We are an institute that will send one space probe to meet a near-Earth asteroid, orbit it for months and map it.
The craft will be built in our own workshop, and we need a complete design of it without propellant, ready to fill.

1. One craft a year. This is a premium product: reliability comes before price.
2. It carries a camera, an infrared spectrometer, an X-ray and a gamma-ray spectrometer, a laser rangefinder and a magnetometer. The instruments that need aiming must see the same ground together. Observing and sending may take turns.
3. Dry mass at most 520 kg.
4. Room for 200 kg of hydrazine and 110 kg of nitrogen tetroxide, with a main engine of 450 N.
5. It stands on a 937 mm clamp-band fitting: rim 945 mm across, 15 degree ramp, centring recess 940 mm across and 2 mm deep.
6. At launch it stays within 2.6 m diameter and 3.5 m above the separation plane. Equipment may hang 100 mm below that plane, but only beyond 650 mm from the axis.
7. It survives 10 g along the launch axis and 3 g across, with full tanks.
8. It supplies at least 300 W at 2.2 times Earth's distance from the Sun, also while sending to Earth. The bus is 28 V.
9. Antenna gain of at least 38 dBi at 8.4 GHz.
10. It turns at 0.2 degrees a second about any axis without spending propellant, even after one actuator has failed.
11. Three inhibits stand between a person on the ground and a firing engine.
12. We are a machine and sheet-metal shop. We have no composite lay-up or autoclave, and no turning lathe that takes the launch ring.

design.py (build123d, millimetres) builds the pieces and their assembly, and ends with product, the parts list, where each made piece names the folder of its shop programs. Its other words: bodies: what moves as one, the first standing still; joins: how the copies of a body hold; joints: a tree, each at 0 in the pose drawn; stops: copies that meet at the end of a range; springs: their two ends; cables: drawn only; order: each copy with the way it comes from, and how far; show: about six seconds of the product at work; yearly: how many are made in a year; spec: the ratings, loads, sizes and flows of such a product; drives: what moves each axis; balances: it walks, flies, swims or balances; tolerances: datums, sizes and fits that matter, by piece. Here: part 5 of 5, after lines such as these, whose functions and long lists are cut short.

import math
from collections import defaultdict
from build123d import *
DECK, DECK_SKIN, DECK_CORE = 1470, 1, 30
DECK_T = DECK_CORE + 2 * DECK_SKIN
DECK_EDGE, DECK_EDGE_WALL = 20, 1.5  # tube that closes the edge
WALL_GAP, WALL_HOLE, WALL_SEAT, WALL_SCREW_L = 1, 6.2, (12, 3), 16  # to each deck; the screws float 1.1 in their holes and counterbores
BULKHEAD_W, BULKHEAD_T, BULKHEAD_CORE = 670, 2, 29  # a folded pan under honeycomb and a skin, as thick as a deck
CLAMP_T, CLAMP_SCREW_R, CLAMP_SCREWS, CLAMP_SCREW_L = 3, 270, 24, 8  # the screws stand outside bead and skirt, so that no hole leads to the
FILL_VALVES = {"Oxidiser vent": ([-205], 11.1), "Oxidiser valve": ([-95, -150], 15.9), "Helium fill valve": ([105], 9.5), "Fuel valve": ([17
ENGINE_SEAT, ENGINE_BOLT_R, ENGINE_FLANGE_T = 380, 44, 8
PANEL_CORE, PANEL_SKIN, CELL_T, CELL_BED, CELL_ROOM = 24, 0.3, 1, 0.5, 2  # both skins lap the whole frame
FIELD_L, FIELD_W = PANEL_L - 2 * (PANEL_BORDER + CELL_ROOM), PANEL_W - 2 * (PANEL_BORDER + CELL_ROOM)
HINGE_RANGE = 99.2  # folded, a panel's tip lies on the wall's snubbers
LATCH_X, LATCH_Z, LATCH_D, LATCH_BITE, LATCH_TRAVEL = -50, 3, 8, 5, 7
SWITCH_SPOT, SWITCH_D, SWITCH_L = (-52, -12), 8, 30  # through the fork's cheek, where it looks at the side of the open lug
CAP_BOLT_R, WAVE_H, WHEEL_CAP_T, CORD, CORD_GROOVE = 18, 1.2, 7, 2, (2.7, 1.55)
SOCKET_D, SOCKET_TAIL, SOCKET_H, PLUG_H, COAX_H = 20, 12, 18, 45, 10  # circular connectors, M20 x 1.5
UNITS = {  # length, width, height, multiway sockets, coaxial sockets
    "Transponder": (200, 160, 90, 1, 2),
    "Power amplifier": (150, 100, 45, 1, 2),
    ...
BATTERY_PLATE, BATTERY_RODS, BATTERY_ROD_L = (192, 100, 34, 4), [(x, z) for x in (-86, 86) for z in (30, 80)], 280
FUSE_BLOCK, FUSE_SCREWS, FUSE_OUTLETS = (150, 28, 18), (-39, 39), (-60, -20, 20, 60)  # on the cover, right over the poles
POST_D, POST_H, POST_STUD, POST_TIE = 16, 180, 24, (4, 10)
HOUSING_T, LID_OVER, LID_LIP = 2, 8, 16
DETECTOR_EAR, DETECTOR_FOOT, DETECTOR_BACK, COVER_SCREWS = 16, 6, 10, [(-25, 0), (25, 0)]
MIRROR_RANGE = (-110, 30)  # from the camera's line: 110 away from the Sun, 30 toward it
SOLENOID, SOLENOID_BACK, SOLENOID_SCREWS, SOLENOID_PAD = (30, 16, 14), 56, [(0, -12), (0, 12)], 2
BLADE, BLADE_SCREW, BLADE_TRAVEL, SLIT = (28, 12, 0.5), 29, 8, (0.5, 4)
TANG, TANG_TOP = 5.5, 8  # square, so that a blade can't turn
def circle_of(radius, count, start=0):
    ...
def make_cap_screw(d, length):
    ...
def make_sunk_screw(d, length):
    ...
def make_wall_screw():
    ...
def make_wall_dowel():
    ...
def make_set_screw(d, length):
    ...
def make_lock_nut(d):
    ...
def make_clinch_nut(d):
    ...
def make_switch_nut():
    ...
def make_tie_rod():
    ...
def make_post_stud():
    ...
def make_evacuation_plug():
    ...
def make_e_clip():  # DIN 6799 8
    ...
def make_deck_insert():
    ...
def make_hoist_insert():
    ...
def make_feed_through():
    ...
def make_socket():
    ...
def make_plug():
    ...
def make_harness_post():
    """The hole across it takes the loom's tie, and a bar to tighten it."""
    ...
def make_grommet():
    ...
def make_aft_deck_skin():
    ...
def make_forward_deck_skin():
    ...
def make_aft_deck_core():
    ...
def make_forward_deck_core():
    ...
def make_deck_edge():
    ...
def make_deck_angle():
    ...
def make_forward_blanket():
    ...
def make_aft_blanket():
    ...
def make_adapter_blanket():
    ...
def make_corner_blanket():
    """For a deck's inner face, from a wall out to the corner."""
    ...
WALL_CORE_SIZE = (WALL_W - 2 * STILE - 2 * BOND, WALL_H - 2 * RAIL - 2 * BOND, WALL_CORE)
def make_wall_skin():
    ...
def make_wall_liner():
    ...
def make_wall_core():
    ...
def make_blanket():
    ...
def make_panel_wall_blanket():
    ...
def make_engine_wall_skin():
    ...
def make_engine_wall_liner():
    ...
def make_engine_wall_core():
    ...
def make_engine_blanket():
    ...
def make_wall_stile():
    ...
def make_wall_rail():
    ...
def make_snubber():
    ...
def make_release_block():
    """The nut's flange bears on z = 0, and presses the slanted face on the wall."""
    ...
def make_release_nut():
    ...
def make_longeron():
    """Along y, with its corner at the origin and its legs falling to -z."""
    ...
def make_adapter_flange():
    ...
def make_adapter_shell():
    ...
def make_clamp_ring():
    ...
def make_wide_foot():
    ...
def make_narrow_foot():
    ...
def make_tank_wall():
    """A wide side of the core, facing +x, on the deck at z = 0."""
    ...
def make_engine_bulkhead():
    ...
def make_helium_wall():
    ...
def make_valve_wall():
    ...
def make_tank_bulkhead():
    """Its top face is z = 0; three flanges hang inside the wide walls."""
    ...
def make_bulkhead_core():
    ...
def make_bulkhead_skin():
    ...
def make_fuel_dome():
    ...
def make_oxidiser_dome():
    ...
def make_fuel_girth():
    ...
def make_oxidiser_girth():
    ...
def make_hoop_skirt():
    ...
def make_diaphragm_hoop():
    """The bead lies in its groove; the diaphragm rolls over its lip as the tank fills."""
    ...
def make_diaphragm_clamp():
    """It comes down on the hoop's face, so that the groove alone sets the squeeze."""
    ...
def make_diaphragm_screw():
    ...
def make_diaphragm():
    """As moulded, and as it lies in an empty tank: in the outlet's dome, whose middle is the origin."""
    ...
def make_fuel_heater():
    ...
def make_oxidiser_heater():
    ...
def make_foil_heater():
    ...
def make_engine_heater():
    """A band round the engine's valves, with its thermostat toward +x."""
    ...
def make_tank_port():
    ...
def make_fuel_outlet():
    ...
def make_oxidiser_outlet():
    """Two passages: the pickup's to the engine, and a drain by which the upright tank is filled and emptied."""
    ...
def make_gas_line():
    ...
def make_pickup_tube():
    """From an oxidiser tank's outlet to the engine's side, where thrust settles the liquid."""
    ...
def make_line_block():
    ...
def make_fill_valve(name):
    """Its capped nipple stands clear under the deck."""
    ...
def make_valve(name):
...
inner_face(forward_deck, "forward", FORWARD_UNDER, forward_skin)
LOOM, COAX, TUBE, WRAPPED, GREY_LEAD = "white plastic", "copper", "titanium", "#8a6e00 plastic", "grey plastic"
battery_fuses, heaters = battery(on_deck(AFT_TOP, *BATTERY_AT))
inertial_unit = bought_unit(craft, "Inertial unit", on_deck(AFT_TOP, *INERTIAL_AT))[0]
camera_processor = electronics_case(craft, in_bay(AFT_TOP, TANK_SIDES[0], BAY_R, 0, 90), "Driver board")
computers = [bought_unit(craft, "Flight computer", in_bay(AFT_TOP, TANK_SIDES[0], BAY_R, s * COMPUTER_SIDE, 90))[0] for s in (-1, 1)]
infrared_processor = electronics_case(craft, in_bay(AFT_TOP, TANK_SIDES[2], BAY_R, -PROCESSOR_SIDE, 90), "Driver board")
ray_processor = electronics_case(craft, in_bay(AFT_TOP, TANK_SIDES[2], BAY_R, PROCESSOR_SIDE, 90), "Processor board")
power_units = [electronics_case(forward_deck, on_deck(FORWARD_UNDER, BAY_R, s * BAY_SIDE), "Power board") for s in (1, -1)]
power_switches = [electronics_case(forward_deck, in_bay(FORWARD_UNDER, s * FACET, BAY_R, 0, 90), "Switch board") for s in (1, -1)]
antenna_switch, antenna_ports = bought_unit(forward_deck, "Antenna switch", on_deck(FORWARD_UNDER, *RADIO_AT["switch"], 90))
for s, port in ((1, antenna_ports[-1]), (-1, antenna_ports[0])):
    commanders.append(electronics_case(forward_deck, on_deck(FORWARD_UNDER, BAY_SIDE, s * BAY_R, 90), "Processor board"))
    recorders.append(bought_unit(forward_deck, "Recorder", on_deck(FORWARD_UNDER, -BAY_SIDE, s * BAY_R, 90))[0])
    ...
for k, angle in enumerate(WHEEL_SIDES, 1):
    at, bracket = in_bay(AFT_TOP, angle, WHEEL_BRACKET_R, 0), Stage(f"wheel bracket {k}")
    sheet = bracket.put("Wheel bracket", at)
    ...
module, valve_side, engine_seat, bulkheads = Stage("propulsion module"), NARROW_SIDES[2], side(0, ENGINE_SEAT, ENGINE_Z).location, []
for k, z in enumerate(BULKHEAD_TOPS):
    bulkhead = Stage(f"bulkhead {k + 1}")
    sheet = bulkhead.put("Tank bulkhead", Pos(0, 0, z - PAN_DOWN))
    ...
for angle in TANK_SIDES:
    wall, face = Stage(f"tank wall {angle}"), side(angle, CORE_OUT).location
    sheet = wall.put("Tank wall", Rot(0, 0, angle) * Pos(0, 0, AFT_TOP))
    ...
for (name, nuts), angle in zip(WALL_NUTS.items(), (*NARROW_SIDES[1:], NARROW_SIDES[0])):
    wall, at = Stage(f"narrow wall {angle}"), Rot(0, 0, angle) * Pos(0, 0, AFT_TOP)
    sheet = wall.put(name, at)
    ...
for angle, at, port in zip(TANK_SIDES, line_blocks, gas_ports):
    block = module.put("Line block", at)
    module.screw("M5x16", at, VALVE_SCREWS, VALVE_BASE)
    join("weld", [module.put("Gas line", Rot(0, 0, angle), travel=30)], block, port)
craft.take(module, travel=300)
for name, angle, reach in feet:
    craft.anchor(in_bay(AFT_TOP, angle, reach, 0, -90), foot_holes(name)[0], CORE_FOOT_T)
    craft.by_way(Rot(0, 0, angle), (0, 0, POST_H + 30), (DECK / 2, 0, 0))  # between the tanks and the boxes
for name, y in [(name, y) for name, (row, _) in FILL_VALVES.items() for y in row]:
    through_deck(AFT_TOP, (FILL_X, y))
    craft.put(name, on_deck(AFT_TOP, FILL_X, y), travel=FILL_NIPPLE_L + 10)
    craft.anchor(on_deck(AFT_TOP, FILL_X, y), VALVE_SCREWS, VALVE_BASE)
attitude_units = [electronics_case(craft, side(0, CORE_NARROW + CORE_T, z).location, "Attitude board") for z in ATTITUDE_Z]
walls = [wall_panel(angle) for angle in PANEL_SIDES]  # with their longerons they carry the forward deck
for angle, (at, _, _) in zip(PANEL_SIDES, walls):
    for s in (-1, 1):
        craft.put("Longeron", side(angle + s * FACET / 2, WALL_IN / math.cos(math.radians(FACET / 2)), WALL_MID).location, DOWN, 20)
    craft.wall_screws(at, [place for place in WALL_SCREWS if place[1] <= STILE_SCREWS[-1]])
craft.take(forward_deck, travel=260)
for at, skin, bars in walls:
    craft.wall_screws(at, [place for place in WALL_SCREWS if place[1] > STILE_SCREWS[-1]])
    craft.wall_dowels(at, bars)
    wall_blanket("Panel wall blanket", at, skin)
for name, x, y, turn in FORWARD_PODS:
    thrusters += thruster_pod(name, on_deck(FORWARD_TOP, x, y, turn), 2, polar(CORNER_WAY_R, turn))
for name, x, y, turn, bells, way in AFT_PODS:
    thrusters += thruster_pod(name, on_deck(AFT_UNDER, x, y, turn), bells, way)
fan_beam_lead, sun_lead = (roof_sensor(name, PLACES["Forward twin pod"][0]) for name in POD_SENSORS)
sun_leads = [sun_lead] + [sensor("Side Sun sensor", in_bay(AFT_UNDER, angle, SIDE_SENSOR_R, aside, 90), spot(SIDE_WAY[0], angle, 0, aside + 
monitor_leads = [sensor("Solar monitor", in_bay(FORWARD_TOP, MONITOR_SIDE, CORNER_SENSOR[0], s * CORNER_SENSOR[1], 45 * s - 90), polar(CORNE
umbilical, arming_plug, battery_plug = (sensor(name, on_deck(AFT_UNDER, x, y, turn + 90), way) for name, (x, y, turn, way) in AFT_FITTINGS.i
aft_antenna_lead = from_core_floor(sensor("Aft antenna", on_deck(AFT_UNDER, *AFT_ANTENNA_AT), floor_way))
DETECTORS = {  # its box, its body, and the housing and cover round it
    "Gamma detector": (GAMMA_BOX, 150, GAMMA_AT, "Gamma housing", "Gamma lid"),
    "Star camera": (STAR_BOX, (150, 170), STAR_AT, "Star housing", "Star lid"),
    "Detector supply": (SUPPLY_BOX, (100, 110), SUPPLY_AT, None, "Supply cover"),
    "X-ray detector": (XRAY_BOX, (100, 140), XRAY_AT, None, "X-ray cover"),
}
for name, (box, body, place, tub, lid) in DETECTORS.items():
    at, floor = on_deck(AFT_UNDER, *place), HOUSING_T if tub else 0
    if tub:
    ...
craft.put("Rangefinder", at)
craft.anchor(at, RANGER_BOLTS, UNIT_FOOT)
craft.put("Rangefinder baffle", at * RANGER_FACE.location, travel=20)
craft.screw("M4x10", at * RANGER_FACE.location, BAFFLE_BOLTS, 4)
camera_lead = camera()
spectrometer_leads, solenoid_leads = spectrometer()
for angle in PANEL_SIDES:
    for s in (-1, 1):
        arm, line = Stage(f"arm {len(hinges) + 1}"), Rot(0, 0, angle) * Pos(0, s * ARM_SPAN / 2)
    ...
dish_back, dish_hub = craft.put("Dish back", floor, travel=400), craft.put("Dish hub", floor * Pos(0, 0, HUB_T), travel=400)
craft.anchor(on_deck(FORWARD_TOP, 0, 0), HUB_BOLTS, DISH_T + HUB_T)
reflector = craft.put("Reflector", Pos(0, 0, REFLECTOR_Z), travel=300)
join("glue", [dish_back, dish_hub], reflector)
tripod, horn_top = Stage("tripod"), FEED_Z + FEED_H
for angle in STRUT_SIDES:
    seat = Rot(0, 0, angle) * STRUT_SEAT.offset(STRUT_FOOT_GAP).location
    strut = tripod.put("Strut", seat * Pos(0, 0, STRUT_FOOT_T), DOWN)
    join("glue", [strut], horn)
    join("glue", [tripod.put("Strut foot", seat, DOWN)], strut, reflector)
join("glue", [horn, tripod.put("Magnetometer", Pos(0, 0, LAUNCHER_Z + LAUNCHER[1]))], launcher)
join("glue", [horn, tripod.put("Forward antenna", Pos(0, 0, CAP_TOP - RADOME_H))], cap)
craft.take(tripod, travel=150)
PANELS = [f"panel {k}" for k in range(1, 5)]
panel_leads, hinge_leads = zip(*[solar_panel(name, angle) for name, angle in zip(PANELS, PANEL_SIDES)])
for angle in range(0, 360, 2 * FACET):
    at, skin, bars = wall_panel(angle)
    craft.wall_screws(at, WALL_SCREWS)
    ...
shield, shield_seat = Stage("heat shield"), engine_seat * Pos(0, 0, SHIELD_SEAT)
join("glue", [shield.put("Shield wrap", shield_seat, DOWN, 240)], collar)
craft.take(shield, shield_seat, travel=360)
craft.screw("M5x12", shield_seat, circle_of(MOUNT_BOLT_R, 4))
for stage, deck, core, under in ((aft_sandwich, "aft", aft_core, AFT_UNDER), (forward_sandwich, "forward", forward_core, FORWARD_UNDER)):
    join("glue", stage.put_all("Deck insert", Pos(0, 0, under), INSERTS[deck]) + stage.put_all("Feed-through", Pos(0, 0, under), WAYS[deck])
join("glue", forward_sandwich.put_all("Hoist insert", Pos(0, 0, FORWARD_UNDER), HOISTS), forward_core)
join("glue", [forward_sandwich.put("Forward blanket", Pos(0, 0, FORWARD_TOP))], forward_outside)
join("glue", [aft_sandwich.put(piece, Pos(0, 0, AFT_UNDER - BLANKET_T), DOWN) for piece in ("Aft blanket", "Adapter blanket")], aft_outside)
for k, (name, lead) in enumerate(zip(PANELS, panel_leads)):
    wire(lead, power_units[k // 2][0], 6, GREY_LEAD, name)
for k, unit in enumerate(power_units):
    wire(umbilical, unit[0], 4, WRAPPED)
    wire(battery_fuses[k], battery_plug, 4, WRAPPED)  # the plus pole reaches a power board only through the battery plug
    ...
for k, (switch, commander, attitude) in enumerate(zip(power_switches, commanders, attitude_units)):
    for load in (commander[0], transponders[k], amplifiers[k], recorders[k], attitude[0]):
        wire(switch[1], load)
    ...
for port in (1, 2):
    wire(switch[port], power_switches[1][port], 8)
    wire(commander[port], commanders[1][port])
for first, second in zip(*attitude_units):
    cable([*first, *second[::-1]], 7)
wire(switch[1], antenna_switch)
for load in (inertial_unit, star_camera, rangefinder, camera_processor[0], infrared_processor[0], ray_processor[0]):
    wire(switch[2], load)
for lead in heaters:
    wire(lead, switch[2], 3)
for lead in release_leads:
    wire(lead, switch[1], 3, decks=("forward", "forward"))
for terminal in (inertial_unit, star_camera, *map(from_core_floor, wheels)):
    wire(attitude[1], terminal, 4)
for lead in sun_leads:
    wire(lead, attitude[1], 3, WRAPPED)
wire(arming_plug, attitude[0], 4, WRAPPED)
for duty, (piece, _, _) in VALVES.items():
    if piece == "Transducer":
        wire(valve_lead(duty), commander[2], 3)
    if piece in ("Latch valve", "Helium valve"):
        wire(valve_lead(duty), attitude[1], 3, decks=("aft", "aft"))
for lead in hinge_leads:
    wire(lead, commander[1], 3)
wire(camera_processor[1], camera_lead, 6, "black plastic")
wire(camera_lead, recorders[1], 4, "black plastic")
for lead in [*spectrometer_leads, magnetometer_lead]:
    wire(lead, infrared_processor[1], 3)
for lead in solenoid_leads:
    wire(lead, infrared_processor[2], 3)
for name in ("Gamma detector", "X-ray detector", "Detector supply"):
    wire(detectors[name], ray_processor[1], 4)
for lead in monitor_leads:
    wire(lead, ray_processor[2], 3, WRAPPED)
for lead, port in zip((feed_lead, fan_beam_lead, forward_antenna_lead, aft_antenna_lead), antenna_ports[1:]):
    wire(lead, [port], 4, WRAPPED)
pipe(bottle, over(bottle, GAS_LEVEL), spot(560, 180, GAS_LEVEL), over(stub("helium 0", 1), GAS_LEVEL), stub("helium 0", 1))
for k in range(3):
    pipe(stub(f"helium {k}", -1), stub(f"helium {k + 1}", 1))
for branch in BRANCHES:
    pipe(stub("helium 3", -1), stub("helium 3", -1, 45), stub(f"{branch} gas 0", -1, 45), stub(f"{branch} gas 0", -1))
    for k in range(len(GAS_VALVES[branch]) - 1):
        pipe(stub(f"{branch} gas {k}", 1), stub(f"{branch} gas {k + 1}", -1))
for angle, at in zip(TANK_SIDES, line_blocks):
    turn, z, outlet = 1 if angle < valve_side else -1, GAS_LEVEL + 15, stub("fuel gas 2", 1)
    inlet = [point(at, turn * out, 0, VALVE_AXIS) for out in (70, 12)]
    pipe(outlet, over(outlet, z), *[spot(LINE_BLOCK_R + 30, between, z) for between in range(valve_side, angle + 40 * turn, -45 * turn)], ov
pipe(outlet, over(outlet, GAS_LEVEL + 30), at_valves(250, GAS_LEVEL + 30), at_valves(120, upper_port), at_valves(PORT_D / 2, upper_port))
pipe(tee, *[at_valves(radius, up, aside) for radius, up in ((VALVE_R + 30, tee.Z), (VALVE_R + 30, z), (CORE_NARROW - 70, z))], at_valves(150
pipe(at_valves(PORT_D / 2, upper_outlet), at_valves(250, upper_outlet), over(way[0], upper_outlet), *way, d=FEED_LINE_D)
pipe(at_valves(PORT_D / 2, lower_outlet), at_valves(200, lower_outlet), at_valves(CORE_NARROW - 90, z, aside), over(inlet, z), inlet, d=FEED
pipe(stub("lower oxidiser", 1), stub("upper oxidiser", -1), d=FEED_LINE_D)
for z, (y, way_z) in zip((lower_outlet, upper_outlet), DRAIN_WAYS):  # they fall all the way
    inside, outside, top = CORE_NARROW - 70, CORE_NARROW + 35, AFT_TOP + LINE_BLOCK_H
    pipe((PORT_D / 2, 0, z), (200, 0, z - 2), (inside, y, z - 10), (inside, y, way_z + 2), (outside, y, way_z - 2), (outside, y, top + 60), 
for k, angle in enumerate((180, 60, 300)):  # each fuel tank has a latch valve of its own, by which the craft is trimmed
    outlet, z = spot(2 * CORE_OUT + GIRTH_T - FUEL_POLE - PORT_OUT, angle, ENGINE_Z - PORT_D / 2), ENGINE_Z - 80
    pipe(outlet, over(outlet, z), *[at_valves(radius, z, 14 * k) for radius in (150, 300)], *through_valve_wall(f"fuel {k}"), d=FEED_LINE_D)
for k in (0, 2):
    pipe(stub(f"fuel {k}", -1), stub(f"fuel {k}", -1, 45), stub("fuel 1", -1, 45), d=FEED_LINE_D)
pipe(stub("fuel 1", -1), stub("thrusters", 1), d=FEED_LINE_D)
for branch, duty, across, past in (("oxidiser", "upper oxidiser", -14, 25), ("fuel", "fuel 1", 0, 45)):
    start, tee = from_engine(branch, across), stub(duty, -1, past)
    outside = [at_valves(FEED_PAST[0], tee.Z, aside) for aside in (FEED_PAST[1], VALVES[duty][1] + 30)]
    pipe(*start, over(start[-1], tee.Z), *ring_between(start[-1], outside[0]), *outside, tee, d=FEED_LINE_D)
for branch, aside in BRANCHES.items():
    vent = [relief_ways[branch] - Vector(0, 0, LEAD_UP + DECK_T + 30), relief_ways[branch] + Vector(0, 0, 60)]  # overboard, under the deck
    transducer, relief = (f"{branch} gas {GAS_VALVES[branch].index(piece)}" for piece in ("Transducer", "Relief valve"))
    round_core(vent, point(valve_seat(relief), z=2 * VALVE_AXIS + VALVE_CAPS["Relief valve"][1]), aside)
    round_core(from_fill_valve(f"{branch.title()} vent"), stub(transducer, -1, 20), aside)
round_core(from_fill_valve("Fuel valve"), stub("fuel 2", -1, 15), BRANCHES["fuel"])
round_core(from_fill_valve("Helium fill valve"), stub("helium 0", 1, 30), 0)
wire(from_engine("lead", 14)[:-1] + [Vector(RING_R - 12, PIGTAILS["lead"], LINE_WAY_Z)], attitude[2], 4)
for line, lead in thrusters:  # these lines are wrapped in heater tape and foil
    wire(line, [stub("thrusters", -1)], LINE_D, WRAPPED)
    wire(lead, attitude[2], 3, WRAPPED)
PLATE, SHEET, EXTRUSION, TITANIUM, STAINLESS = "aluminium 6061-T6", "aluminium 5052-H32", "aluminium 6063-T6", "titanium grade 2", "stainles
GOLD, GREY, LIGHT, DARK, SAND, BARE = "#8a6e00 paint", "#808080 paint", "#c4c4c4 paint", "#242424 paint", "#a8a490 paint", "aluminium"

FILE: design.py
MADE = {
    (PLATE, GOLD): ["Aft deck skin", "Forward deck skin", "Adapter flange", "Clamp ring", "Forward pod", "Aft pod", "Forward twin pod", "Roll pod", "Snubber"],
    (PLATE, GREY): ["Arm foot", "Arm tube", "Hinge fork", "Hinge clip", "Panel skin", "Panel root rail"],
    (PLATE, LIGHT): ["Thruster bell", "Strut", "Strut foot", "Feed horn", "Magnetometer cap"],
    (PLATE, DARK): ["Aft twin pod", "Camera body", "Camera lid", "Camera hood", "Camera cover", "Filter wheel"],
    (PLATE, SAND): ["Rangefinder baffle"],
    (PLATE, BARE): ["Wall skin", "Wall liner", "Engine wall skin", "Engine wall liner", "Wall stile", "Wall rail", "Release block", "Tank wall", "Bulkhead skin", "Wide foot", "Narrow foot", "Wheel base", "Wheel housing", "Wheel cover", "Wheel cap", "Case", "Case plate", "Scan mirror", "Hood post", "Harness post"],
    (EXTRUSION, GOLD): ["Deck edge"],
    (EXTRUSION, GREY): ["Panel spar", "Panel tip rail"],
    (EXTRUSION, BARE): ["Deck angle"],
    (SHEET, GOLD): ["Adapter shell", "Gamma housing", "Gamma lid", "Star housing", "Star lid", "Supply cover", "X-ray cover"],
    (SHEET, LIGHT): ["Dish back", "Reflector"],
    (SHEET, SAND): ["Camera bracket", "Spectrometer frame", "Spectrometer cover", "Mirror hood"],
    (SHEET, BARE): ["Longeron", "Engine bulkhead", "Helium wall", "Valve wall", "Tank bulkhead", "Helium bracket", "Helium cradle", "Wheel bracket", "Battery plate", "Motor stand", "Dish hub"],
    (TITANIUM, "titanium"): ["Fuel dome", "Oxidiser dome", "Fuel girth", "Oxidiser girth", "Hoop skirt", "Diaphragm hoop", "Diaphragm clamp", "Tank port", "Fuel outlet", "Oxidiser outlet", "Gas line", "Pickup tube", "Engine mount"],
    (TITANIUM, DARK): ["Heat shield"],
    (STAINLESS, "stainless steel"): ["Wheel shaft", "Flywheel"],
    ("stainless steel 420", "stainless steel"): ["Hinge pin", "Latch pin"],
    ("stainless steel 304", "stainless steel"): ["Slit blade", "Shutter blade"],
    ("spring steel", "steel"): ["Hinge spring", "Latch spring"],
    ("acetal (POM)", "white plastic"): ["Spring arbor"],
    ("PA12", "white plastic"): ["Battery cover"],
    ("PET", WRAPPED): ["Blanket", "Panel wall blanket", "Forward blanket", "Aft blanket", "Adapter blanket", "Corner blanket", "Forward pod patch", "Aft pod patch", "Forward twin pod patch", "Roll pod patch"],
    ("PET", "#242424 plastic"): ["Aft twin pod patch"],
    ("FR4", "green plastic"): ["Power board", "Switch board", "Processor board", "Attitude board", "Driver board", "Wheel board"],
}


def folder_of(name):
    return name.lower().replace("-", "").replace(" ", "_")


def tapped(d, pitch, at, spots, deep):
    return [{"male": False, "d": d, "pitch": pitch, "from": listed(point(at, *place)), "to": listed(point(at, *place, -deep))} for place in spots]


def threaded(d, pitch, start, end, place=(0, 0)):
    return [{"male": True, "d": d, "pitch": pitch, "from": [*place, start], "to": [*place, end]}]


def bought(what, material, finish, grams, threads=None, **more):
    return {"bought": what, "material": material, "finish": finish, "grams": grams, **({"threads": threads} if threads else {}), **more}


def honeycomb(length, width, thickness, density):
    return bought(f"vented aluminium honeycomb core {length:.0f} x {width:.0f} x {thickness}, {density} kg/m3", "aluminium", BARE, round(length * width * thickness * density / 1e6))


def box_unit(name, what, grams):
    return bought(what, "aluminium", "#303030 paint", grams, [thread for place in unit_ports(name)[0] for thread in threaded(SOCKET_D, 1.5, UNITS[name][2] + 6, UNITS[name][2] + SOCKET_H, place)])


def detector_unit(name, what, grams):
    return bought(what, "aluminium", "#303030 paint", grams, tapped(4, 0.7, Pos(0, 0, DETECTORS[name][0][2] - HOUSING_T), COVER_SCREWS, 12))


def valve_unit(what, grams, tube="1/4"):
    return bought(f"{what}, {tube} inch titanium weld stubs", "titanium", "titanium", grams)


def heater_unit(watts, shape, grams):
    return bought(f"polyimide foil heater, {shape}, two elements of 28 V {watts} W, each with thermostat and thermal cut-out", "polyimide", "#b06a10 plastic", grams)


HINGE_BEARING = "spherical plain bearing 10 x 22 x 14, ISO 12240-1 series K, PTFE liner"
SMALL_THRUSTER = "hydrazine thruster 3.5 N, valve with two coils of 28 V 0.3 A, thermostatted valve and bed heaters"
WHEEL_MOTOR, STEPPER_MOTOR, PUSH_SOLENOID = "frameless brushless motor 40 x 8, bore 17, 28 V, 4 ohm, 0.03 N m at 1 A, Hall sensors", "stepper motor NEMA 11, 28 x 32, 24 V 0.3 A, 0.06 N m", "push solenoid with square plunger and return spring, 24 V 2 W, stroke 8, 0.8 N"
# Every screw that has no lock nut, and each separation switch, is set with thread-locking compound
BOUGHT = {
    **{name: {"bought": {"Screw": "ISO4762", "Sunk screw": "ISO10642", "Set screw": "ISO4026", "Lock nut": "ISO7040", "Clinch nut": "CLINCH"}[name[: name.rindex(" M")]] + name[name.rindex(" M") :]} for name in PLACES if " M" in name},
    "Tie rod": {"bought": f"ROD M5x{BATTERY_ROD_L}"},
    "Post stud": {"bought": f"ROD M5x{POST_STUD}"},
    "Switch nut": {"bought": "ISO4035 M8x1"},
    "Evacuation plug": bought("sealing screw M5 x 6, O-ring under its head", "stainless steel", "stainless steel", 2.5, threaded(5, 0.8, 1 - WHEEL_CAP_T, 0)),
    "E-clip": {"bought": "DIN6799 8"},
    "Bearing inner ring": {"bought": "BEARING 6900"},
    "Bearing outer ring": {"bought": "BEARING 6900"},
    "Base seal": bought("O-ring 196 x 2, FKM", "rubber FKM", "black rubber", 3.6),
    "Cover seal": bought("O-ring 192 x 2, FKM", "rubber FKM", "black rubber", 3.5),
    "Cap seal": bought("O-ring 22 x 2, FKM", "rubber FKM", "black rubber", 0.4),
    "Wave washer": bought("wave spring washer 21.6 x 17.8 x 0.3, 30 N", "spring steel", "steel", 0.3),
    "Hinge race": bought(HINGE_BEARING, "stainless steel", "stainless steel", 14),
    "Hinge ball": bought(HINGE_BEARING, "stainless steel", "stainless steel", 17),
    "Shim": bought("shim ring 10 x 16 x 1.5, DIN 988", "stainless steel", "stainless steel", 1.4),
    "Wall screw": bought("flanged button head screw ISO 7380-2 M4x16", "stainless steel", "stainless steel", 2.2, threaded(4, 0.7, -WALL_SCREW_L, 0)),
    "Wall dowel": bought("pull dowel ISO 8735 6 x 20, tapped M4 for its puller", "stainless steel", "stainless steel", 3.6),
    "Diaphragm screw": bought("countersunk socket screw ISO 10642 M3x8, titanium grade 5", "titanium", "titanium", 0.3, threaded(3, 0.5, -CLAMP_SCREW_L, -2)),
    "Latch bush": bought("wrapped plain bush 8 x 10 x 20, ISO 3547, PTFE-lined bronze", "bronze", "bronze", 4.2),
    "Release nut": bought("separation nut M5, 2.5 kN, resettable, two shape-memory triggers of 28 V 0.9 A", "titanium", GOLD, 110),
    "Bolt catcher": bought("bolt catcher with captive hold-down bolt M5", "titanium", GREY, 12),
    "Grommet": bought("grommet 8 x 12 x 2", "silicone", "grey rubber", 0.5),
    "Deck insert": bought("potted insert M5, 14 x 32, through", "aluminium", GOLD, 12, tapped(5, 0.8, Pos(0, 0, DECK_T), [(0, 0)], DECK_T)),
    "Hoist insert": bought("potted insert M10, 40 x 32, through", "aluminium", GOLD, 100, tapped(10, 1.5, Pos(0, 0, DECK_T), [(0, 0)], DECK_T)),
    "Feed-through": bought("potted feed-through bush 24 x 20 x 32", "aluminium", GOLD, 12),
    "Socket": bought("sealed circular socket, 24 ways, 5 A, keyed, M20 x 1.5, O-ring under its hexagon", "aluminium", "nickel", 14, threaded(SOCKET_D, 1.5, -SOCKET_TAIL, 0) + threaded(SOCKET_D, 1.5, 6, SOCKET_H)),
    "Plug": bought("circular plug with backshell and removable crimp contacts, 24 ways, 5 A, keyed", "aluminium", "nickel", 38, tapped(SOCKET_D, 1.5, Pos(0, 0, SOCKET_H), [(0, 0)], SOCKET_H - 6)),
    "Aft deck core": honeycomb(DECK - 2 * DECK_EDGE, DECK - 2 * DECK_EDGE, DECK_CORE, 98),
    "Forward deck core": honeycomb(DECK - 2 * DECK_EDGE, DECK - 2 * DECK_EDGE, DECK_CORE, 72),
    "Wall core": honeycomb(*WALL_CORE_SIZE, 50),
    "Engine wall core": honeycomb(*WALL_CORE_SIZE, 50),
    "Bulkhead core": honeycomb(BULKHEAD_W, BULKHEAD_W, BULKHEAD_CORE, 72),
    "Panel core": honeycomb(*CORE_FIELD, 32),
    "Cell bed": bought("insulating silicone film adhesive, 0.5", "silicone", "#747474 plastic", round(FIELD_L * FIELD_W * CELL_BED * 1.1e-3)),
    "Solar cells": bought("GaAs solar cell strings with cover glass, 36 V 450 W", "glass", "#747474 plastic", 3000),
    "Panel terminal": bought("terminal block with blocking diodes, 15 A", "PA6-GF30", GREY_LEAD, 25),
    "Diaphragm": bought("EPDM diaphragm with bead, for a 22 inch hydrazine tank", "rubber EPDM", "black rubber", 1000),
    "Fuel heater": heater_unit(15, "band for a 22 inch tank", 60),
    "Oxidiser heater": heater_unit(10, "band for a 19 inch tank", 45),
    "Foil heater": heater_unit(8, "100 x 36", 12),
    "Engine heater": heater_unit(10, "band 56 x 60 for the engine's valves", 15),
    "Helium bottle": bought("carbon-wrapped helium bottle, 20 litres, 310 bar", "titanium", "black plastic", 10100),
    "Transducer": valve_unit("pressure transducer, 28 V, 0 to 5 V out", 230),
    "Helium valve": valve_unit("latch valve for 310 bar helium, two pairs of coils of 28 V 1 A with steering diodes", 450),
    "Regulator": valve_unit("helium regulator with filter, 310 to 16 bar, one of two in series", 600),
    "Check valve": valve_unit("check valve with two seats in series", 130),
    "Relief valve": valve_unit("burst disc and relief valve, 20 bar", 400),
    "Latch valve": valve_unit("latch valve with filter, two pairs of coils of 28 V 1 A with steering diodes", 450, "3/8"),
    "Line block": valve_unit("elbow with foot", 90),
    **{name: valve_unit(f"fill and drain valve with cap, nipple of {d} across", 140) for name, (_, d) in FILL_VALVES.items()},
    "Main engine": bought("bipropellant engine 450 N with valves, two coils of 28 V 1.5 A, 3/8 inch titanium weld stubs", "niobium", DARK, 4300, tapped(6, 1, Pos(0, 0, ENGINE_FLANGE_T), circle_of(ENGINE_BOLT_R, 4, 45), ENGINE_FLANGE_T)),
    "Stand-off": bought("zirconia spacer 12 x 5.5 x 3", "ceramic", "white plastic", 1.6),
    "Engine liner": bought("microporous silica insulation, 10 thick, formed and clad in niobium foil", "ceramic", "steel", 330),
    "Shield wrap": bought("microporous silica quilt, 5 thick, in quartz cloth", "ceramic", "white plastic", 290),
    "Engine blanket": bought("high-temperature blanket: gold-plated nickel foil over microporous silica quilt, 5 thick, for 900 C", "ceramic", WRAPPED, 1400),
    "Large thruster": bought("hydrazine thruster 21 N with canted nozzle, valve with two coils of 28 V 1 A, thermostatted valve and bed heaters", "stainless steel", "#404040 paint", 590),
    "Small thruster": bought(f"{SMALL_THRUSTER}, on a stand-off tube", "stainless steel", "#404040 paint", 350),
    "Short thruster": bought(SMALL_THRUSTER, "stainless steel", "#404040 paint", 350),
    "Launcher": bought("X-band coax to 26 mm waveguide launcher with polariser and back short", "aluminium", BARE, 40),
    "Magnetometer": bought("three-axis fluxgate magnetometer with bus port, 28 V", "PEEK", "beige plastic", 80),
    "Proximity switch": bought("inductive proximity switch M8 x 1, 2 mm on all metals, 10 to 36 V, PNP, break contact", "stainless steel", "stainless steel", 10, threaded(SWITCH_D, 1, -SWITCH_L, 0)),
    "Wheel stator": bought(WHEEL_MOTOR, "steel", "copper", 61),
    "Wheel rotor": bought(WHEEL_MOTOR, "steel", "steel", 22),
    "Stepper body": bought(STEPPER_MOTOR, "steel", "#303030 paint", 107, tapped(2.5, 0.45, Location(), STEPPER_SCREWS, 3.5)),
    "Stepper shaft": bought(STEPPER_MOTOR, "steel", "steel", 3.5),
    "Solenoid body": bought(PUSH_SOLENOID, "steel", "zinc steel", 30),
    "Solenoid plunger": bought(PUSH_SOLENOID, "steel", "steel", 9, tapped(2.5, 0.45, Pos(0, 0, TANG_TOP), [(BLADE_SCREW, 0)], 3.7)),
    "Battery cell": bought("nickel-cadmium cell 1.2 V 9 A h, prismatic, sleeved", "stainless steel", "stainless steel", 450),
    "Fuse block": bought("battery fuse block, four outlets, a 15 A fuse in each", "PA6-GF30", "black plastic", 110, tapped(4, 0.7, FLIP, [(x, 0) for x in FUSE_SCREWS], 10)),
    "Gap pad": bought("insulating thermal gap filler, 5 W/m K, 116 x 44", "silicone", "grey rubber", 150),
    "Transponder": box_unit("Transponder", "X-band transponder, 28 V 13 W", 4100),
    "Power amplifier": box_unit("Power amplifier", "X-band solid-state amplifier, 5 W out, 28 V 34 W", 900),
    "Diplexer": box_unit("Diplexer", "X-band diplexer", 150),
    "Antenna switch": box_unit("Antenna switch", "coaxial switch assembly, two radios to four antennas, 28 V", 600),
    "Recorder": box_unit("Recorder", "solid-state recorder 0.9 Gbit, 28 V 4 W", 1550),
    "Flight computer": box_unit("Flight computer", "flight computer with bus port, 28 V 8 W", 2350),
    "Inertial unit": box_unit("Inertial unit", "inertial unit, four resonator gyros and four accelerometers, 28 V 21 W", 5300),
    "Sun sensor": bought("digital Sun sensor with bus port, 28 V", "aluminium", GOLD, 60),
    "Side Sun sensor": bought("digital Sun sensor, side-looking, with bus port, 28 V", "aluminium", GOLD, 70),
    "Umbilical socket": bought("umbilical socket in a footed shell, 24 ways, 5 A", "aluminium", GOLD, 90),
    "Arming plug": bought("arming plug in a footed socket, 9 ways, 5 A", "aluminium", GOLD, 70),
    "Battery plug": bought("battery enable plug in a footed socket, two links of 15 A", "aluminium", GOLD, 80),
    "Solar monitor": bought("X-ray solar monitor head", "aluminium", GOLD, 80),
    "Forward antenna": bought("X-band low-gain patch antenna under a radome", "PEEK", LIGHT, 70),
    "Aft antenna": bought("X-band low-gain patch antenna on a mast", "aluminium", GOLD, 140),
    "Medium-gain antenna": bought("X-band fan-beam patch array", "aluminium", GOLD, 80),
    "Star camera": detector_unit("Star camera", "star camera with sunshade, 28 V 10 W", 2700),
    "Gamma detector": detector_unit("Gamma detector", "NaI scintillator in a BGO shield, with photomultipliers", 13000),
    "X-ray detector": detector_unit("X-ray detector", "three gas proportional counters with collimator", 6000),
    "Detector supply": detector_unit("Detector supply", "high-voltage supply and pulse amplifiers, 28 V 12 W", 3000),
    "Rangefinder": bought("Nd:YAG laser rangefinder, 28 V 16 W", "aluminium", DARK, 4400, tapped(4, 0.7, RANGER_FACE.location, BAFFLE_BOLTS, 10)),
    "Camera lens": bought("five-element telephoto lens, f 167.35, 56 across", "glass", "#101820 plastic", 300),
    "Image sensor": bought("CCD head, 537 x 244 pixels", "aluminium", "#303030 paint", 60),
    "Filter": bought("band-pass filter 20 x 2", "glass", "clear", 1.6),
    "Camera electronics": bought("CCD read-out unit, 28 V 7 W", "aluminium", DARK, 2200),
    "Spectrograph": bought("grating spectrograph, 0.8 to 2.6 um, two 32-element detectors", "aluminium", "#303030 paint", 5000, [thread for seat in SOLENOID_SEATS for thread in tapped(3, 0.5, seat, SOLENOID_SCREWS, 8)]),
    "Telescope lens": bought("achromatic doublet 30 mm, f 80 mm", "glass", "clear", 14),
    "Mirror flat": bought("elliptical gold-coated optical flat 45 x 32 x 3", "glass", "gold", 7.5),
    "Calibration target": bought("diffuse gold reflectance target on a wedge, 36 x 36", "aluminium", "gold", 30),
}

PIECES = {name: {"folder": folder_of(name), "material": material, "finish": finish} for (material, finish), names in MADE.items() for name in names} | BOUGHT
PIECES["Harness post"]["threads"] = tapped(5, 0.8, FLIP, [(0, 0)], POST_STUD / 2 + 2)
LATCHES = [joint["name"] for joint in JOINTS if joint["name"].startswith("latch")]
WHEELS = [drive["joint"] for drive in DRIVES if drive["joint"].startswith("wheel")]


def placed(name, piece):
    return [at * piece for at in PLACES[name]]


if __name__ == "__main__":
    assembly = Compound(children=[
        *placed("Aft deck skin", make_aft_deck_skin()),  # Aft deck skin
        *placed("Aft deck core", make_aft_deck_core()),  # Aft deck core
        *placed("Deck edge", make_deck_edge()),  # Deck edge
        *placed("Forward deck skin", make_forward_deck_skin()),  # Forward deck skin
        *placed("Forward deck core", make_forward_deck_core()),  # Forward deck core
        *placed("Clamp ring", make_clamp_ring()),  # Clamp ring
        *placed("Adapter shell", make_adapter_shell()),  # Adapter shell
        *placed("Adapter flange", make_adapter_flange()),  # Adapter flange
        *placed("Screw M5x16", make_cap_screw(5, 16)),  # Screw M5x16
        *placed("Deck angle", make_deck_angle()),  # Deck angle
        *placed("Post stud", make_post_stud()),  # Post stud
        *placed("Harness post", make_harness_post()),  # Harness post
        *placed("Battery plate", make_battery_plate()),  # Battery plate
        *placed("Battery cell", make_battery_cell()),  # Battery cell
        *placed("Tie rod", make_tie_rod()),  # Tie rod
        *placed("Lock nut M5", make_lock_nut(5)),  # Lock nut M5
        *placed("Foil heater", make_foil_heater()),  # Foil heater
        *placed("Battery cover", make_battery_cover()),  # Battery cover
        *placed("Fuse block", make_fuse_block()),  # Fuse block
        *placed("Screw M4x6", make_cap_screw(4, 6)),  # Screw M4x6
        *placed("Inertial unit", make_unit("Inertial unit")),  # Inertial unit
        *placed("Plug", make_plug()),  # Plug
        *placed("Case", make_case()),  # Case
        *placed("Socket", make_socket()),  # Socket
        *placed("Driver board", make_driver_board()),  # Driver board
        *placed("Screw M3x8", make_cap_screw(3, 8)),  # Screw M3x8
        *placed("Case plate", make_case_plate()),  # Case plate
        *placed("Screw M5x70", make_cap_screw(5, 70)),  # Screw M5x70
        *placed("Flight computer", make_unit("Flight computer")),  # Flight computer
        *placed("Processor board", make_processor_board()),  # Processor board
        *placed("Power board", make_power_board()),  # Power board
        *placed("Switch board", make_switch_board()),  # Switch board
        *placed("Attitude board", make_attitude_board()),  # Attitude board
        *placed("Gap pad", make_gap_pad()),  # Gap pad
        *placed("Screw M5x65", make_cap_screw(5, 65)),  # Screw M5x65
        *placed("Antenna switch", make_unit("Antenna switch")),  # Antenna switch
        *placed("Recorder", make_unit("Recorder")),  # Recorder
        *placed("Transponder", make_unit("Transponder")),  # Transponder
        *placed("Power amplifier", make_unit("Power amplifier")),  # Power amplifier
        *placed("Diplexer", make_unit("Diplexer")),  # Diplexer
        *placed("Wheel bracket", make_wheel_bracket()),  # Wheel bracket
        *placed("Clinch nut M4", make_clinch_nut(4)),  # Clinch nut M4
        *placed("Wheel shaft", make_wheel_shaft()),  # Wheel shaft
        *placed("Wheel rotor", make_wheel_rotor()),  # Wheel rotor
        *placed("Flywheel", make_flywheel()),  # Flywheel
        *placed("Screw M4x10", make_cap_screw(4, 10)),  # Screw M4x10
        *placed("Wheel base", make_wheel_base()),  # Wheel base
        *placed("Base seal", make_base_seal()),  # Base seal
        *placed("Wheel board", make_wheel_board()),  # Wheel board
        *placed("Screw M3x6", make_cap_screw(3, 6)),  # Screw M3x6
        *placed("Wheel housing", make_wheel_housing()),  # Wheel housing
        *placed("Bearing outer ring", make_bearing_outer_ring()),  # Bearing outer ring
        *placed("Bearing inner ring", make_bearing_inner_ring()),  # Bearing inner ring
        *placed("Wheel stator", make_wheel_stator()),  # Wheel stator
        *placed("Cover seal", make_cover_seal()),  # Cover seal
        *placed("Wheel cover", make_wheel_cover()),  # Wheel cover
        *placed("Screw M4x12", make_cap_screw(4, 12)),  # Screw M4x12
        *placed("Wave washer", make_wave_washer()),  # Wave washer
        *placed("Cap seal", make_cap_seal()),  # Cap seal
        *placed("Wheel cap", make_wheel_cap()),  # Wheel cap
        *placed("Screw M3x12", make_cap_screw(3, 12)),  # Screw M3x12
        *placed("Sunk screw M3x10", make_sunk_screw(3, 10)),  # Sunk screw M3x10
        *placed("Evacuation plug", make_evacuation_plug()),  # Evacuation plug
        *placed("Screw M4x50", make_cap_screw(4, 50)),  # Screw M4x50
        *placed("Tank bulkhead", make_tank_bulkhead()),  # Tank bulkhead
        *placed("Bulkhead core", make_bulkhead_core()),  # Bulkhead core
        *placed("Bulkhead skin", make_bulkhead_skin()),  # Bulkhead skin
        *placed("Clinch nut M5", make_clinch_nut(5)),  # Clinch nut M5
        *placed("Oxidiser girth", make_oxidiser_girth()),  # Oxidiser girth
        *placed("Oxidiser dome", make_oxidiser_dome()),  # Oxidiser dome
        *placed("Tank port", make_tank_port()),  # Tank port
        *placed("Fuel outlet", make_fuel_outlet()),  # Fuel outlet
        *placed("Oxidiser outlet", make_oxidiser_outlet()),  # Oxidiser outlet
        *placed("Pickup tube", make_pickup_tube()),  # Pickup tube
        *placed("Oxidiser heater", make_oxidiser_heater()),  # Oxidiser heater
        *placed("Tank wall", make_tank_wall()),  # Tank wall
        *placed("Fuel girth", make_fuel_girth()),  # Fuel girth
        *placed("Hoop skirt", make_hoop_skirt()),  # Hoop skirt
        *placed("Diaphragm hoop", make_diaphragm_hoop()),  # Diaphragm hoop
        *placed("Diaphragm", make_diaphragm()),  # Diaphragm
        *placed("Diaphragm clamp", make_diaphragm_clamp()),  # Diaphragm clamp
        *placed("Diaphragm screw", make_diaphragm_screw()),  # Diaphragm screw
        *placed("Fuel dome", make_fuel_dome()),  # Fuel dome
        *placed("Fuel heater", make_fuel_heater()),  # Fuel heater

        *placed("Screw M5x10", make_cap_screw(5, 10)),  # Screw M5x10
        *placed("Engine bulkhead", make_engine_bulkhead()),  # Engine bulkhead
        *placed("Helium wall", make_helium_wall()),  # Helium wall
        *placed("Valve wall", make_valve_wall()),  # Valve wall
        *placed("Wide foot", make_wide_foot()),  # Wide foot
        *placed("Narrow foot", make_narrow_foot()),  # Narrow foot
        *placed("Line block", make_line_block()),  # Line block
        *placed("Screw M5x12", make_cap_screw(5, 12)),  # Screw M5x12
        *placed("Gas line", make_gas_line()),  # Gas line
        *placed("Helium cradle", make_helium_cradle()),  # Helium cradle
        *placed("Helium bottle", make_helium_bottle()),  # Helium bottle
        *placed("Helium bracket", make_helium_bracket()),  # Helium bracket
        *placed("Transducer", make_valve("Transducer")),  # Transducer
        *placed("Helium valve", make_valve("Helium valve")),  # Helium valve
        *placed("Regulator", make_valve("Regulator")),  # Regulator
        *placed("Check valve", make_valve("Check valve")),  # Check valve
        *placed("Relief valve", make_valve("Relief valve")),  # Relief valve
        *placed("Latch valve", make_valve("Latch valve")),  # Latch valve
        *placed("Stand-off", make_stand_off()),  # Stand-off
        *placed("Engine mount", make_engine_mount()),  # Engine mount
        *placed("Engine liner", make_engine_liner()),  # Engine liner
        *placed("Main engine", make_main_engine()),  # Main engine
        *placed("Engine heater", make_engine_heater()),  # Engine heater
        *placed("Screw M6x10", make_cap_screw(6, 10)),  # Screw M6x10
        *placed("Oxidiser vent", make_fill_valve("Oxidiser vent")),  # Oxidiser vent
        *placed("Oxidiser valve", make_fill_valve("Oxidiser valve")),  # Oxidiser valve
        *placed("Helium fill valve", make_fill_valve("Helium fill valve")),  # Helium fill valve
        *placed("Fuel valve", make_fill_valve("Fuel valve")),  # Fuel valve
        *placed("Fuel vent", make_fill_valve("Fuel vent")),  # Fuel vent
        *placed("Wall liner", make_wall_liner()),  # Wall liner
        *placed("Wall core", make_wall_core()),  # Wall core
        *placed("Wall stile", make_wall_stile()),  # Wall stile
        *placed("Wall rail", make_wall_rail()),  # Wall rail
        *placed("Wall skin", make_wall_skin()),  # Wall skin
        *placed("Longeron", make_longeron()),  # Longeron
        *placed("Wall screw", make_wall_screw()),  # Wall screw
        *placed("Wall dowel", make_wall_dowel()),  # Wall dowel
        *placed("Snubber", make_snubber()),  # Snubber
        *placed("Release block", make_release_block()),  # Release block
        *placed("Release nut", make_release_nut()),  # Release nut
        *placed("Engine wall liner", make_engine_wall_liner()),  # Engine wall liner
        *placed("Engine wall core", make_engine_wall_core()),  # Engine wall core
        *placed("Engine wall skin", make_engine_wall_skin()),  # Engine wall skin
        *placed("Blanket", make_blanket()),  # Blanket
        *placed("Panel wall blanket", make_panel_wall_blanket()),  # Panel wall blanket
        *placed("Engine blanket", make_engine_blanket()),  # Engine blanket
        *placed("Forward blanket", make_forward_blanket()),  # Forward blanket
        *placed("Aft blanket", make_aft_blanket()),  # Aft blanket
        *placed("Adapter blanket", make_adapter_blanket()),  # Adapter blanket
        *placed("Corner blanket", make_corner_blanket()),  # Corner blanket
        *placed("Heat shield", make_heat_shield()),  # Heat shield
        *placed("Shield wrap", make_shield_wrap()),  # Shield wrap
        *placed("Forward twin pod", make_forward_twin_pod()),  # Forward twin pod
        *placed("Thruster bell", make_thruster_bell()),  # Thruster bell
        *placed("Large thruster", make_large_thruster()),  # Large thruster
        *placed("Screw M3x10", make_cap_screw(3, 10)),  # Screw M3x10
        *placed("Forward twin pod patch", make_forward_twin_pod_patch()),  # Forward twin pod patch
        *placed("Forward pod", make_forward_pod()),  # Forward pod
        *placed("Small thruster", make_small_thruster()),  # Small thruster
        *placed("Short thruster", make_short_thruster()),  # Short thruster
        *placed("Forward pod patch", make_forward_pod_patch()),  # Forward pod patch
        *placed("Aft twin pod", make_aft_twin_pod()),  # Aft twin pod
        *placed("Aft twin pod patch", make_aft_twin_pod_patch()),  # Aft twin pod patch
        *placed("Aft pod", make_aft_pod()),  # Aft pod
        *placed("Aft pod patch", make_aft_pod_patch()),  # Aft pod patch
        *placed("Roll pod", make_roll_pod()),  # Roll pod
        *placed("Roll pod patch", make_roll_pod_patch()),  # Roll pod patch
        *placed("Sun sensor", make_sensor("Sun sensor")),  # Sun sensor
        *placed("Side Sun sensor", make_sensor("Side Sun sensor")),  # Side Sun sensor
        *placed("Umbilical socket", make_sensor("Umbilical socket")),  # Umbilical socket
        *placed("Arming plug", make_sensor("Arming plug")),  # Arming plug
        *placed("Battery plug", make_sensor("Battery plug")),  # Battery plug
        *placed("Aft antenna", make_aft_antenna()),  # Aft antenna
        *placed("Medium-gain antenna", make_sensor("Medium-gain antenna")),  # Medium-gain antenna
        *placed("Solar monitor", make_sensor("Solar monitor")),  # Solar monitor
        *placed("Gamma housing", make_gamma_housing()),  # Gamma housing
        *placed("Gamma detector", make_detector(*DETECTORS["Gamma detector"][:2])),  # Gamma detector
        *placed("Gamma lid", make_gamma_lid()),  # Gamma lid
        *placed("Detector supply", make_detector(*DETECTORS["Detector supply"][:2])),  # Detector supply
        *placed("Supply cover", make_supply_cover()),  # Supply cover
        *placed("X-ray detector", make_xray_detector()),  # X-ray detector
        *placed("X-ray cover", make_xray_cover()),  # X-ray cover
        *placed("Rangefinder", make_rangefinder()),  # Rangefinder
        *placed("Rangefinder baffle", make_rangefinder_baffle()),  # Rangefinder baffle
        *placed("Star housing", make_star_housing()),  # Star housing
        *placed("Star lid", make_star_lid()),  # Star lid
        *placed("Star camera", make_star_camera()),  # Star camera
        *placed("Camera body", make_camera_body()),  # Camera body
        *placed("Image sensor", make_image_sensor()),  # Image sensor
        *placed("Proximity switch", make_proximity_switch()),  # Proximity switch
        *placed("Switch nut", make_switch_nut()),  # Switch nut
        *placed("Stepper body", make_stepper_body()),  # Stepper body
        *placed("Stepper shaft", make_stepper_shaft()),  # Stepper shaft
        *placed("Screw M2.5x6", make_cap_screw(2.5, 6)),  # Screw M2.5x6
        *placed("Filter wheel", make_filter_wheel()),  # Filter wheel
        *placed("Set screw M3x5", make_set_screw(3, 5)),  # Set screw M3x5
        *placed("Set screw M4x6", make_set_screw(4, 6)),  # Set screw M4x6
        *placed("Filter", make_filter()),  # Filter
        *placed("Camera lid", make_camera_lid()),  # Camera lid
        *placed("Camera lens", make_camera_lens()),  # Camera lens
        *placed("Camera hood", make_camera_hood()),  # Camera hood
        *placed("Camera cover", make_camera_cover()),  # Camera cover
        *placed("Camera bracket", make_camera_bracket()),  # Camera bracket
        *placed("Screw M4x16", make_cap_screw(4, 16)),  # Screw M4x16
        *placed("Camera electronics", make_camera_electronics()),  # Camera electronics
        *placed("Spectrograph", make_spectrograph()),  # Spectrograph
        *placed("Solenoid body", make_solenoid_body()),  # Solenoid body
        *placed("Solenoid plunger", make_solenoid_plunger()),  # Solenoid plunger
        *placed("Slit blade", make_slit_blade()),  # Slit blade
        *placed("Screw M2.5x4", make_cap_screw(2.5, 4)),  # Screw M2.5x4
        *placed("Shutter blade", make_shutter_blade()),  # Shutter blade
        *placed("Spectrometer frame", make_spectrometer_frame()),  # Spectrometer frame
        *placed("Telescope lens", make_telescope_lens()),  # Telescope lens
        *placed("Hood post", make_hood_post()),  # Hood post
        *placed("Spectrometer cover", make_spectrometer_cover()),  # Spectrometer cover
        *placed("Motor stand", make_motor_stand()),  # Motor stand
        *placed("Screw M2.5x5", make_cap_screw(2.5, 5)),  # Screw M2.5x5
        *placed("Scan mirror", make_scan_mirror()),  # Scan mirror
        *placed("Mirror flat", make_mirror_flat()),  # Mirror flat
        *placed("Mirror hood", make_mirror_hood()),  # Mirror hood
        *placed("Calibration target", make_calibration_target()),  # Calibration target
        *placed("Arm foot", make_arm_foot()),  # Arm foot
        *placed("Arm tube", make_arm_tube()),  # Arm tube
        *placed("Hinge fork", make_hinge_fork()),  # Hinge fork
        *placed("Grommet", make_grommet()),  # Grommet
        *placed("Screw M5x30", make_cap_screw(5, 30)),  # Screw M5x30
        *placed("Dish back", make_dish_back()),  # Dish back
        *placed("Dish hub", make_dish_hub()),  # Dish hub
        *placed("Reflector", make_reflector()),  # Reflector
        *placed("Feed horn", make_feed_horn()),  # Feed horn
        *placed("Strut", make_strut()),  # Strut
        *placed("Strut foot", make_strut_foot()),  # Strut foot
        *placed("Magnetometer", make_magnetometer()),  # Magnetometer
        *placed("Magnetometer cap", make_magnetometer_cap()),  # Magnetometer cap
        *placed("Launcher", make_launcher()),  # Launcher
        *placed("Forward antenna", make_forward_antenna()),  # Forward antenna
        *placed("Panel spar", make_panel_spar()),  # Panel spar
        *placed("Panel root rail", make_panel_root_rail()),  # Panel root rail
        *placed("Panel tip rail", make_panel_tip_rail()),  # Panel tip rail
        *placed("Panel skin", make_panel_skin()),  # Panel skin
        *placed("Panel core", make_panel_core()),  # Panel core
        *placed("Cell bed", make_cell_bed()),  # Cell bed
        *placed("Solar cells", make_solar_cells()),  # Solar cells
        *placed("Panel terminal", make_panel_terminal()),  # Panel terminal
        *placed("Bolt catcher", make_bolt_catcher()),  # Bolt catcher
        *placed("Hinge clip", make_hinge_clip()),  # Hinge clip
        *placed("Hinge spring", make_hinge_spring()),  # Hinge spring
        *placed("Hinge race", make_hinge_race()),  # Hinge race
        *placed("Hinge ball", make_hinge_ball()),  # Hinge ball
        *placed("Shim", make_shim()),  # Shim
        *placed("Screw M5x40", make_cap_screw(5, 40)),  # Screw M5x40
        *placed("Spring arbor", make_spring_arbor()),  # Spring arbor
        *placed("Hinge pin", make_hinge_pin()),  # Hinge pin
        *placed("E-clip", make_e_clip()),  # E-clip
        *placed("Latch pin", make_latch_pin()),  # Latch pin
        *placed("Latch bush", make_latch_bush()),  # Latch bush
        *placed("Latch spring", make_latch_spring()),  # Latch spring
        *placed("Set screw M12x10", make_set_screw(12, 10)),  # Set screw M12x10
        *placed("Deck insert", make_deck_insert()),  # Deck insert
        *placed("Hoist insert", make_hoist_insert()),  # Hoist insert
        *placed("Feed-through", make_feed_through()),  # Feed-through
    ])

product = {
    "name": "Shoemaker asteroid orbiter",
    "yearly": 1,
    "pieces": PIECES,
    "bodies": {"frame": [], **BODIES},
    "joins": JOINS,
    "joints": JOINTS,
    "stops": STOPS,
    "springs": SPRINGS,
    "drives": DRIVES,
    "tolerances": {"together": [["Wall stile", "Longeron"], ["Wall rail", "Deck angle"]]},  # dowel holes are drilled and reamed through both, with the wall screwed on
    "balances": True,  # it flies; on the ground it is clamped to a stand by its adapter
    # Rails; power boards, switch boards, attitude units, command processors, computers and radios are doubled
    #   array, 36 V, 2 x 25 A: two panels to each power board (J1), by the cables through their arms; on the pad the umbilical feeds the same plug
    #   battery, 26.4 V, 9 A h: through the fuse block on its poles and the battery plug to each power board (J2), which has its charge switch and voltage sense
    #   cut-off: each power board parts the battery from the bus under 22 V or on command, and joins it again only when array or umbilical raise the bus over 26 V
    #   bus, 22 to 34 V, 2 x 7 A: both power boards (J3) to both switch boards (J1); a comparator shunts the array above 34 V, whatever the controller does
    #   loads: a switch board's fused switches feed the forward deck (J2) and the aft deck (J3); 3 A each, 5 A to its attitude unit
    #   unswitched and fused: command processors and transponders (J2); heaters of tanks, engine, valve wall and battery, 4.2 A (J3)
    #   firing rails, off at reset: valves 10 A, latch open 2 A and latch close 2 A from each switch board (J2) to its attitude unit (J1), and release 5 A (J2)
    #   5 V, 0.5 A: made from the bus on each board
    # Drives and sensors
    #   4 wheel motors with Hall sensors: the bridge on each wheel board, which limits them to 1.2 A; each has its own switch, two on each switch board (J3)
    #   engine valves and 11 thruster valves: one coil to each attitude unit (J3), between a low-side switch and a fused arming switch for its group; they shut when the bus is cut
    #   8 latch valves: between a low-side switch of each attitude unit (J2) and the rail that opens or the one that closes
    #   inhibits: a firing needs the switch board's rail, the attitude unit's group switch, and the latch valves, which open only if both boards agree
    #   4 separation switches, one to each of these boards (J1), and the arming plug (J1): they hold the rails and groups off in hardware
    #   4 separation nuts, 0.9 A: one trigger of each to each switch board's release rail (J2)
    #   heaters of thrusters and their lines, 2 A: a fused feed of each attitude unit (J3)
    #   filter stepper and its index switch: the camera's driver board (J2), by way of the camera electronics
    #   mirror stepper, its index switch, spectrograph and magnetometer: the spectrometer's driver board (J2); slit and shutter solenoids (J3)
    #   24 V coils are pulsed; the steppers run in quarter steps of 0.45 degrees
    #   Sun sensors, star camera, inertial unit, wheels, flight computers: the attitude units' bus ports (J2)
    #   4 hinge switches, and a branch of a switch board's separation switch: command processors (J2); 3 pressure transducers (J3)
    #   there is no stop button: the switch boards shed the loads on command, and the battery plug is pulled for work on the craft
    "cables": CABLES,
    "order": GROUPS + craft.steps,
    "show": [
        {"move": dict.fromkeys(LATCHES, LATCH_TRAVEL), "seconds": 0.3},
        {"move": dict.fromkeys(PANELS, HINGE_RANGE), "seconds": 1.3},
        {"move": dict.fromkeys(PANELS, 0), "seconds": 1.8},
        {"move": dict.fromkeys(LATCHES, 0), "seconds": 0.3},
        {"move": {**dict.fromkeys(WHEELS, 1440), "scan mirror": MIRROR_RANGE[1], "filter wheel": 180, "slit": BLADE_TRAVEL}, "seconds": 1.8},
        {"move": {**dict.fromkeys(WHEELS, 2880), "scan mirror": MIRROR_RANGE[0], "filter wheel": 360, "slit": 0, "shutter": BLADE_TRAVEL}, "seconds": 1.8},
    ],
    "spec": {
        "grams": 488000,
        "volts": 28,
        "loads": [
            {"in": "Fuel dome-1", "bar": 16},
            {"in": "Oxidiser dome-1", "bar": 16},
            {"on": "Main engine-1", "newtons": 450, "way": [-1, 0, 0]},
            {"on": "Fuel girth-1", "newtons": 8300, "way": [0, 0, -1]},  # full tanks at 10 g
            {"on": "Oxidiser girth-2", "newtons": 8700, "way": [0, 0, -1]},
        ],
    },
}
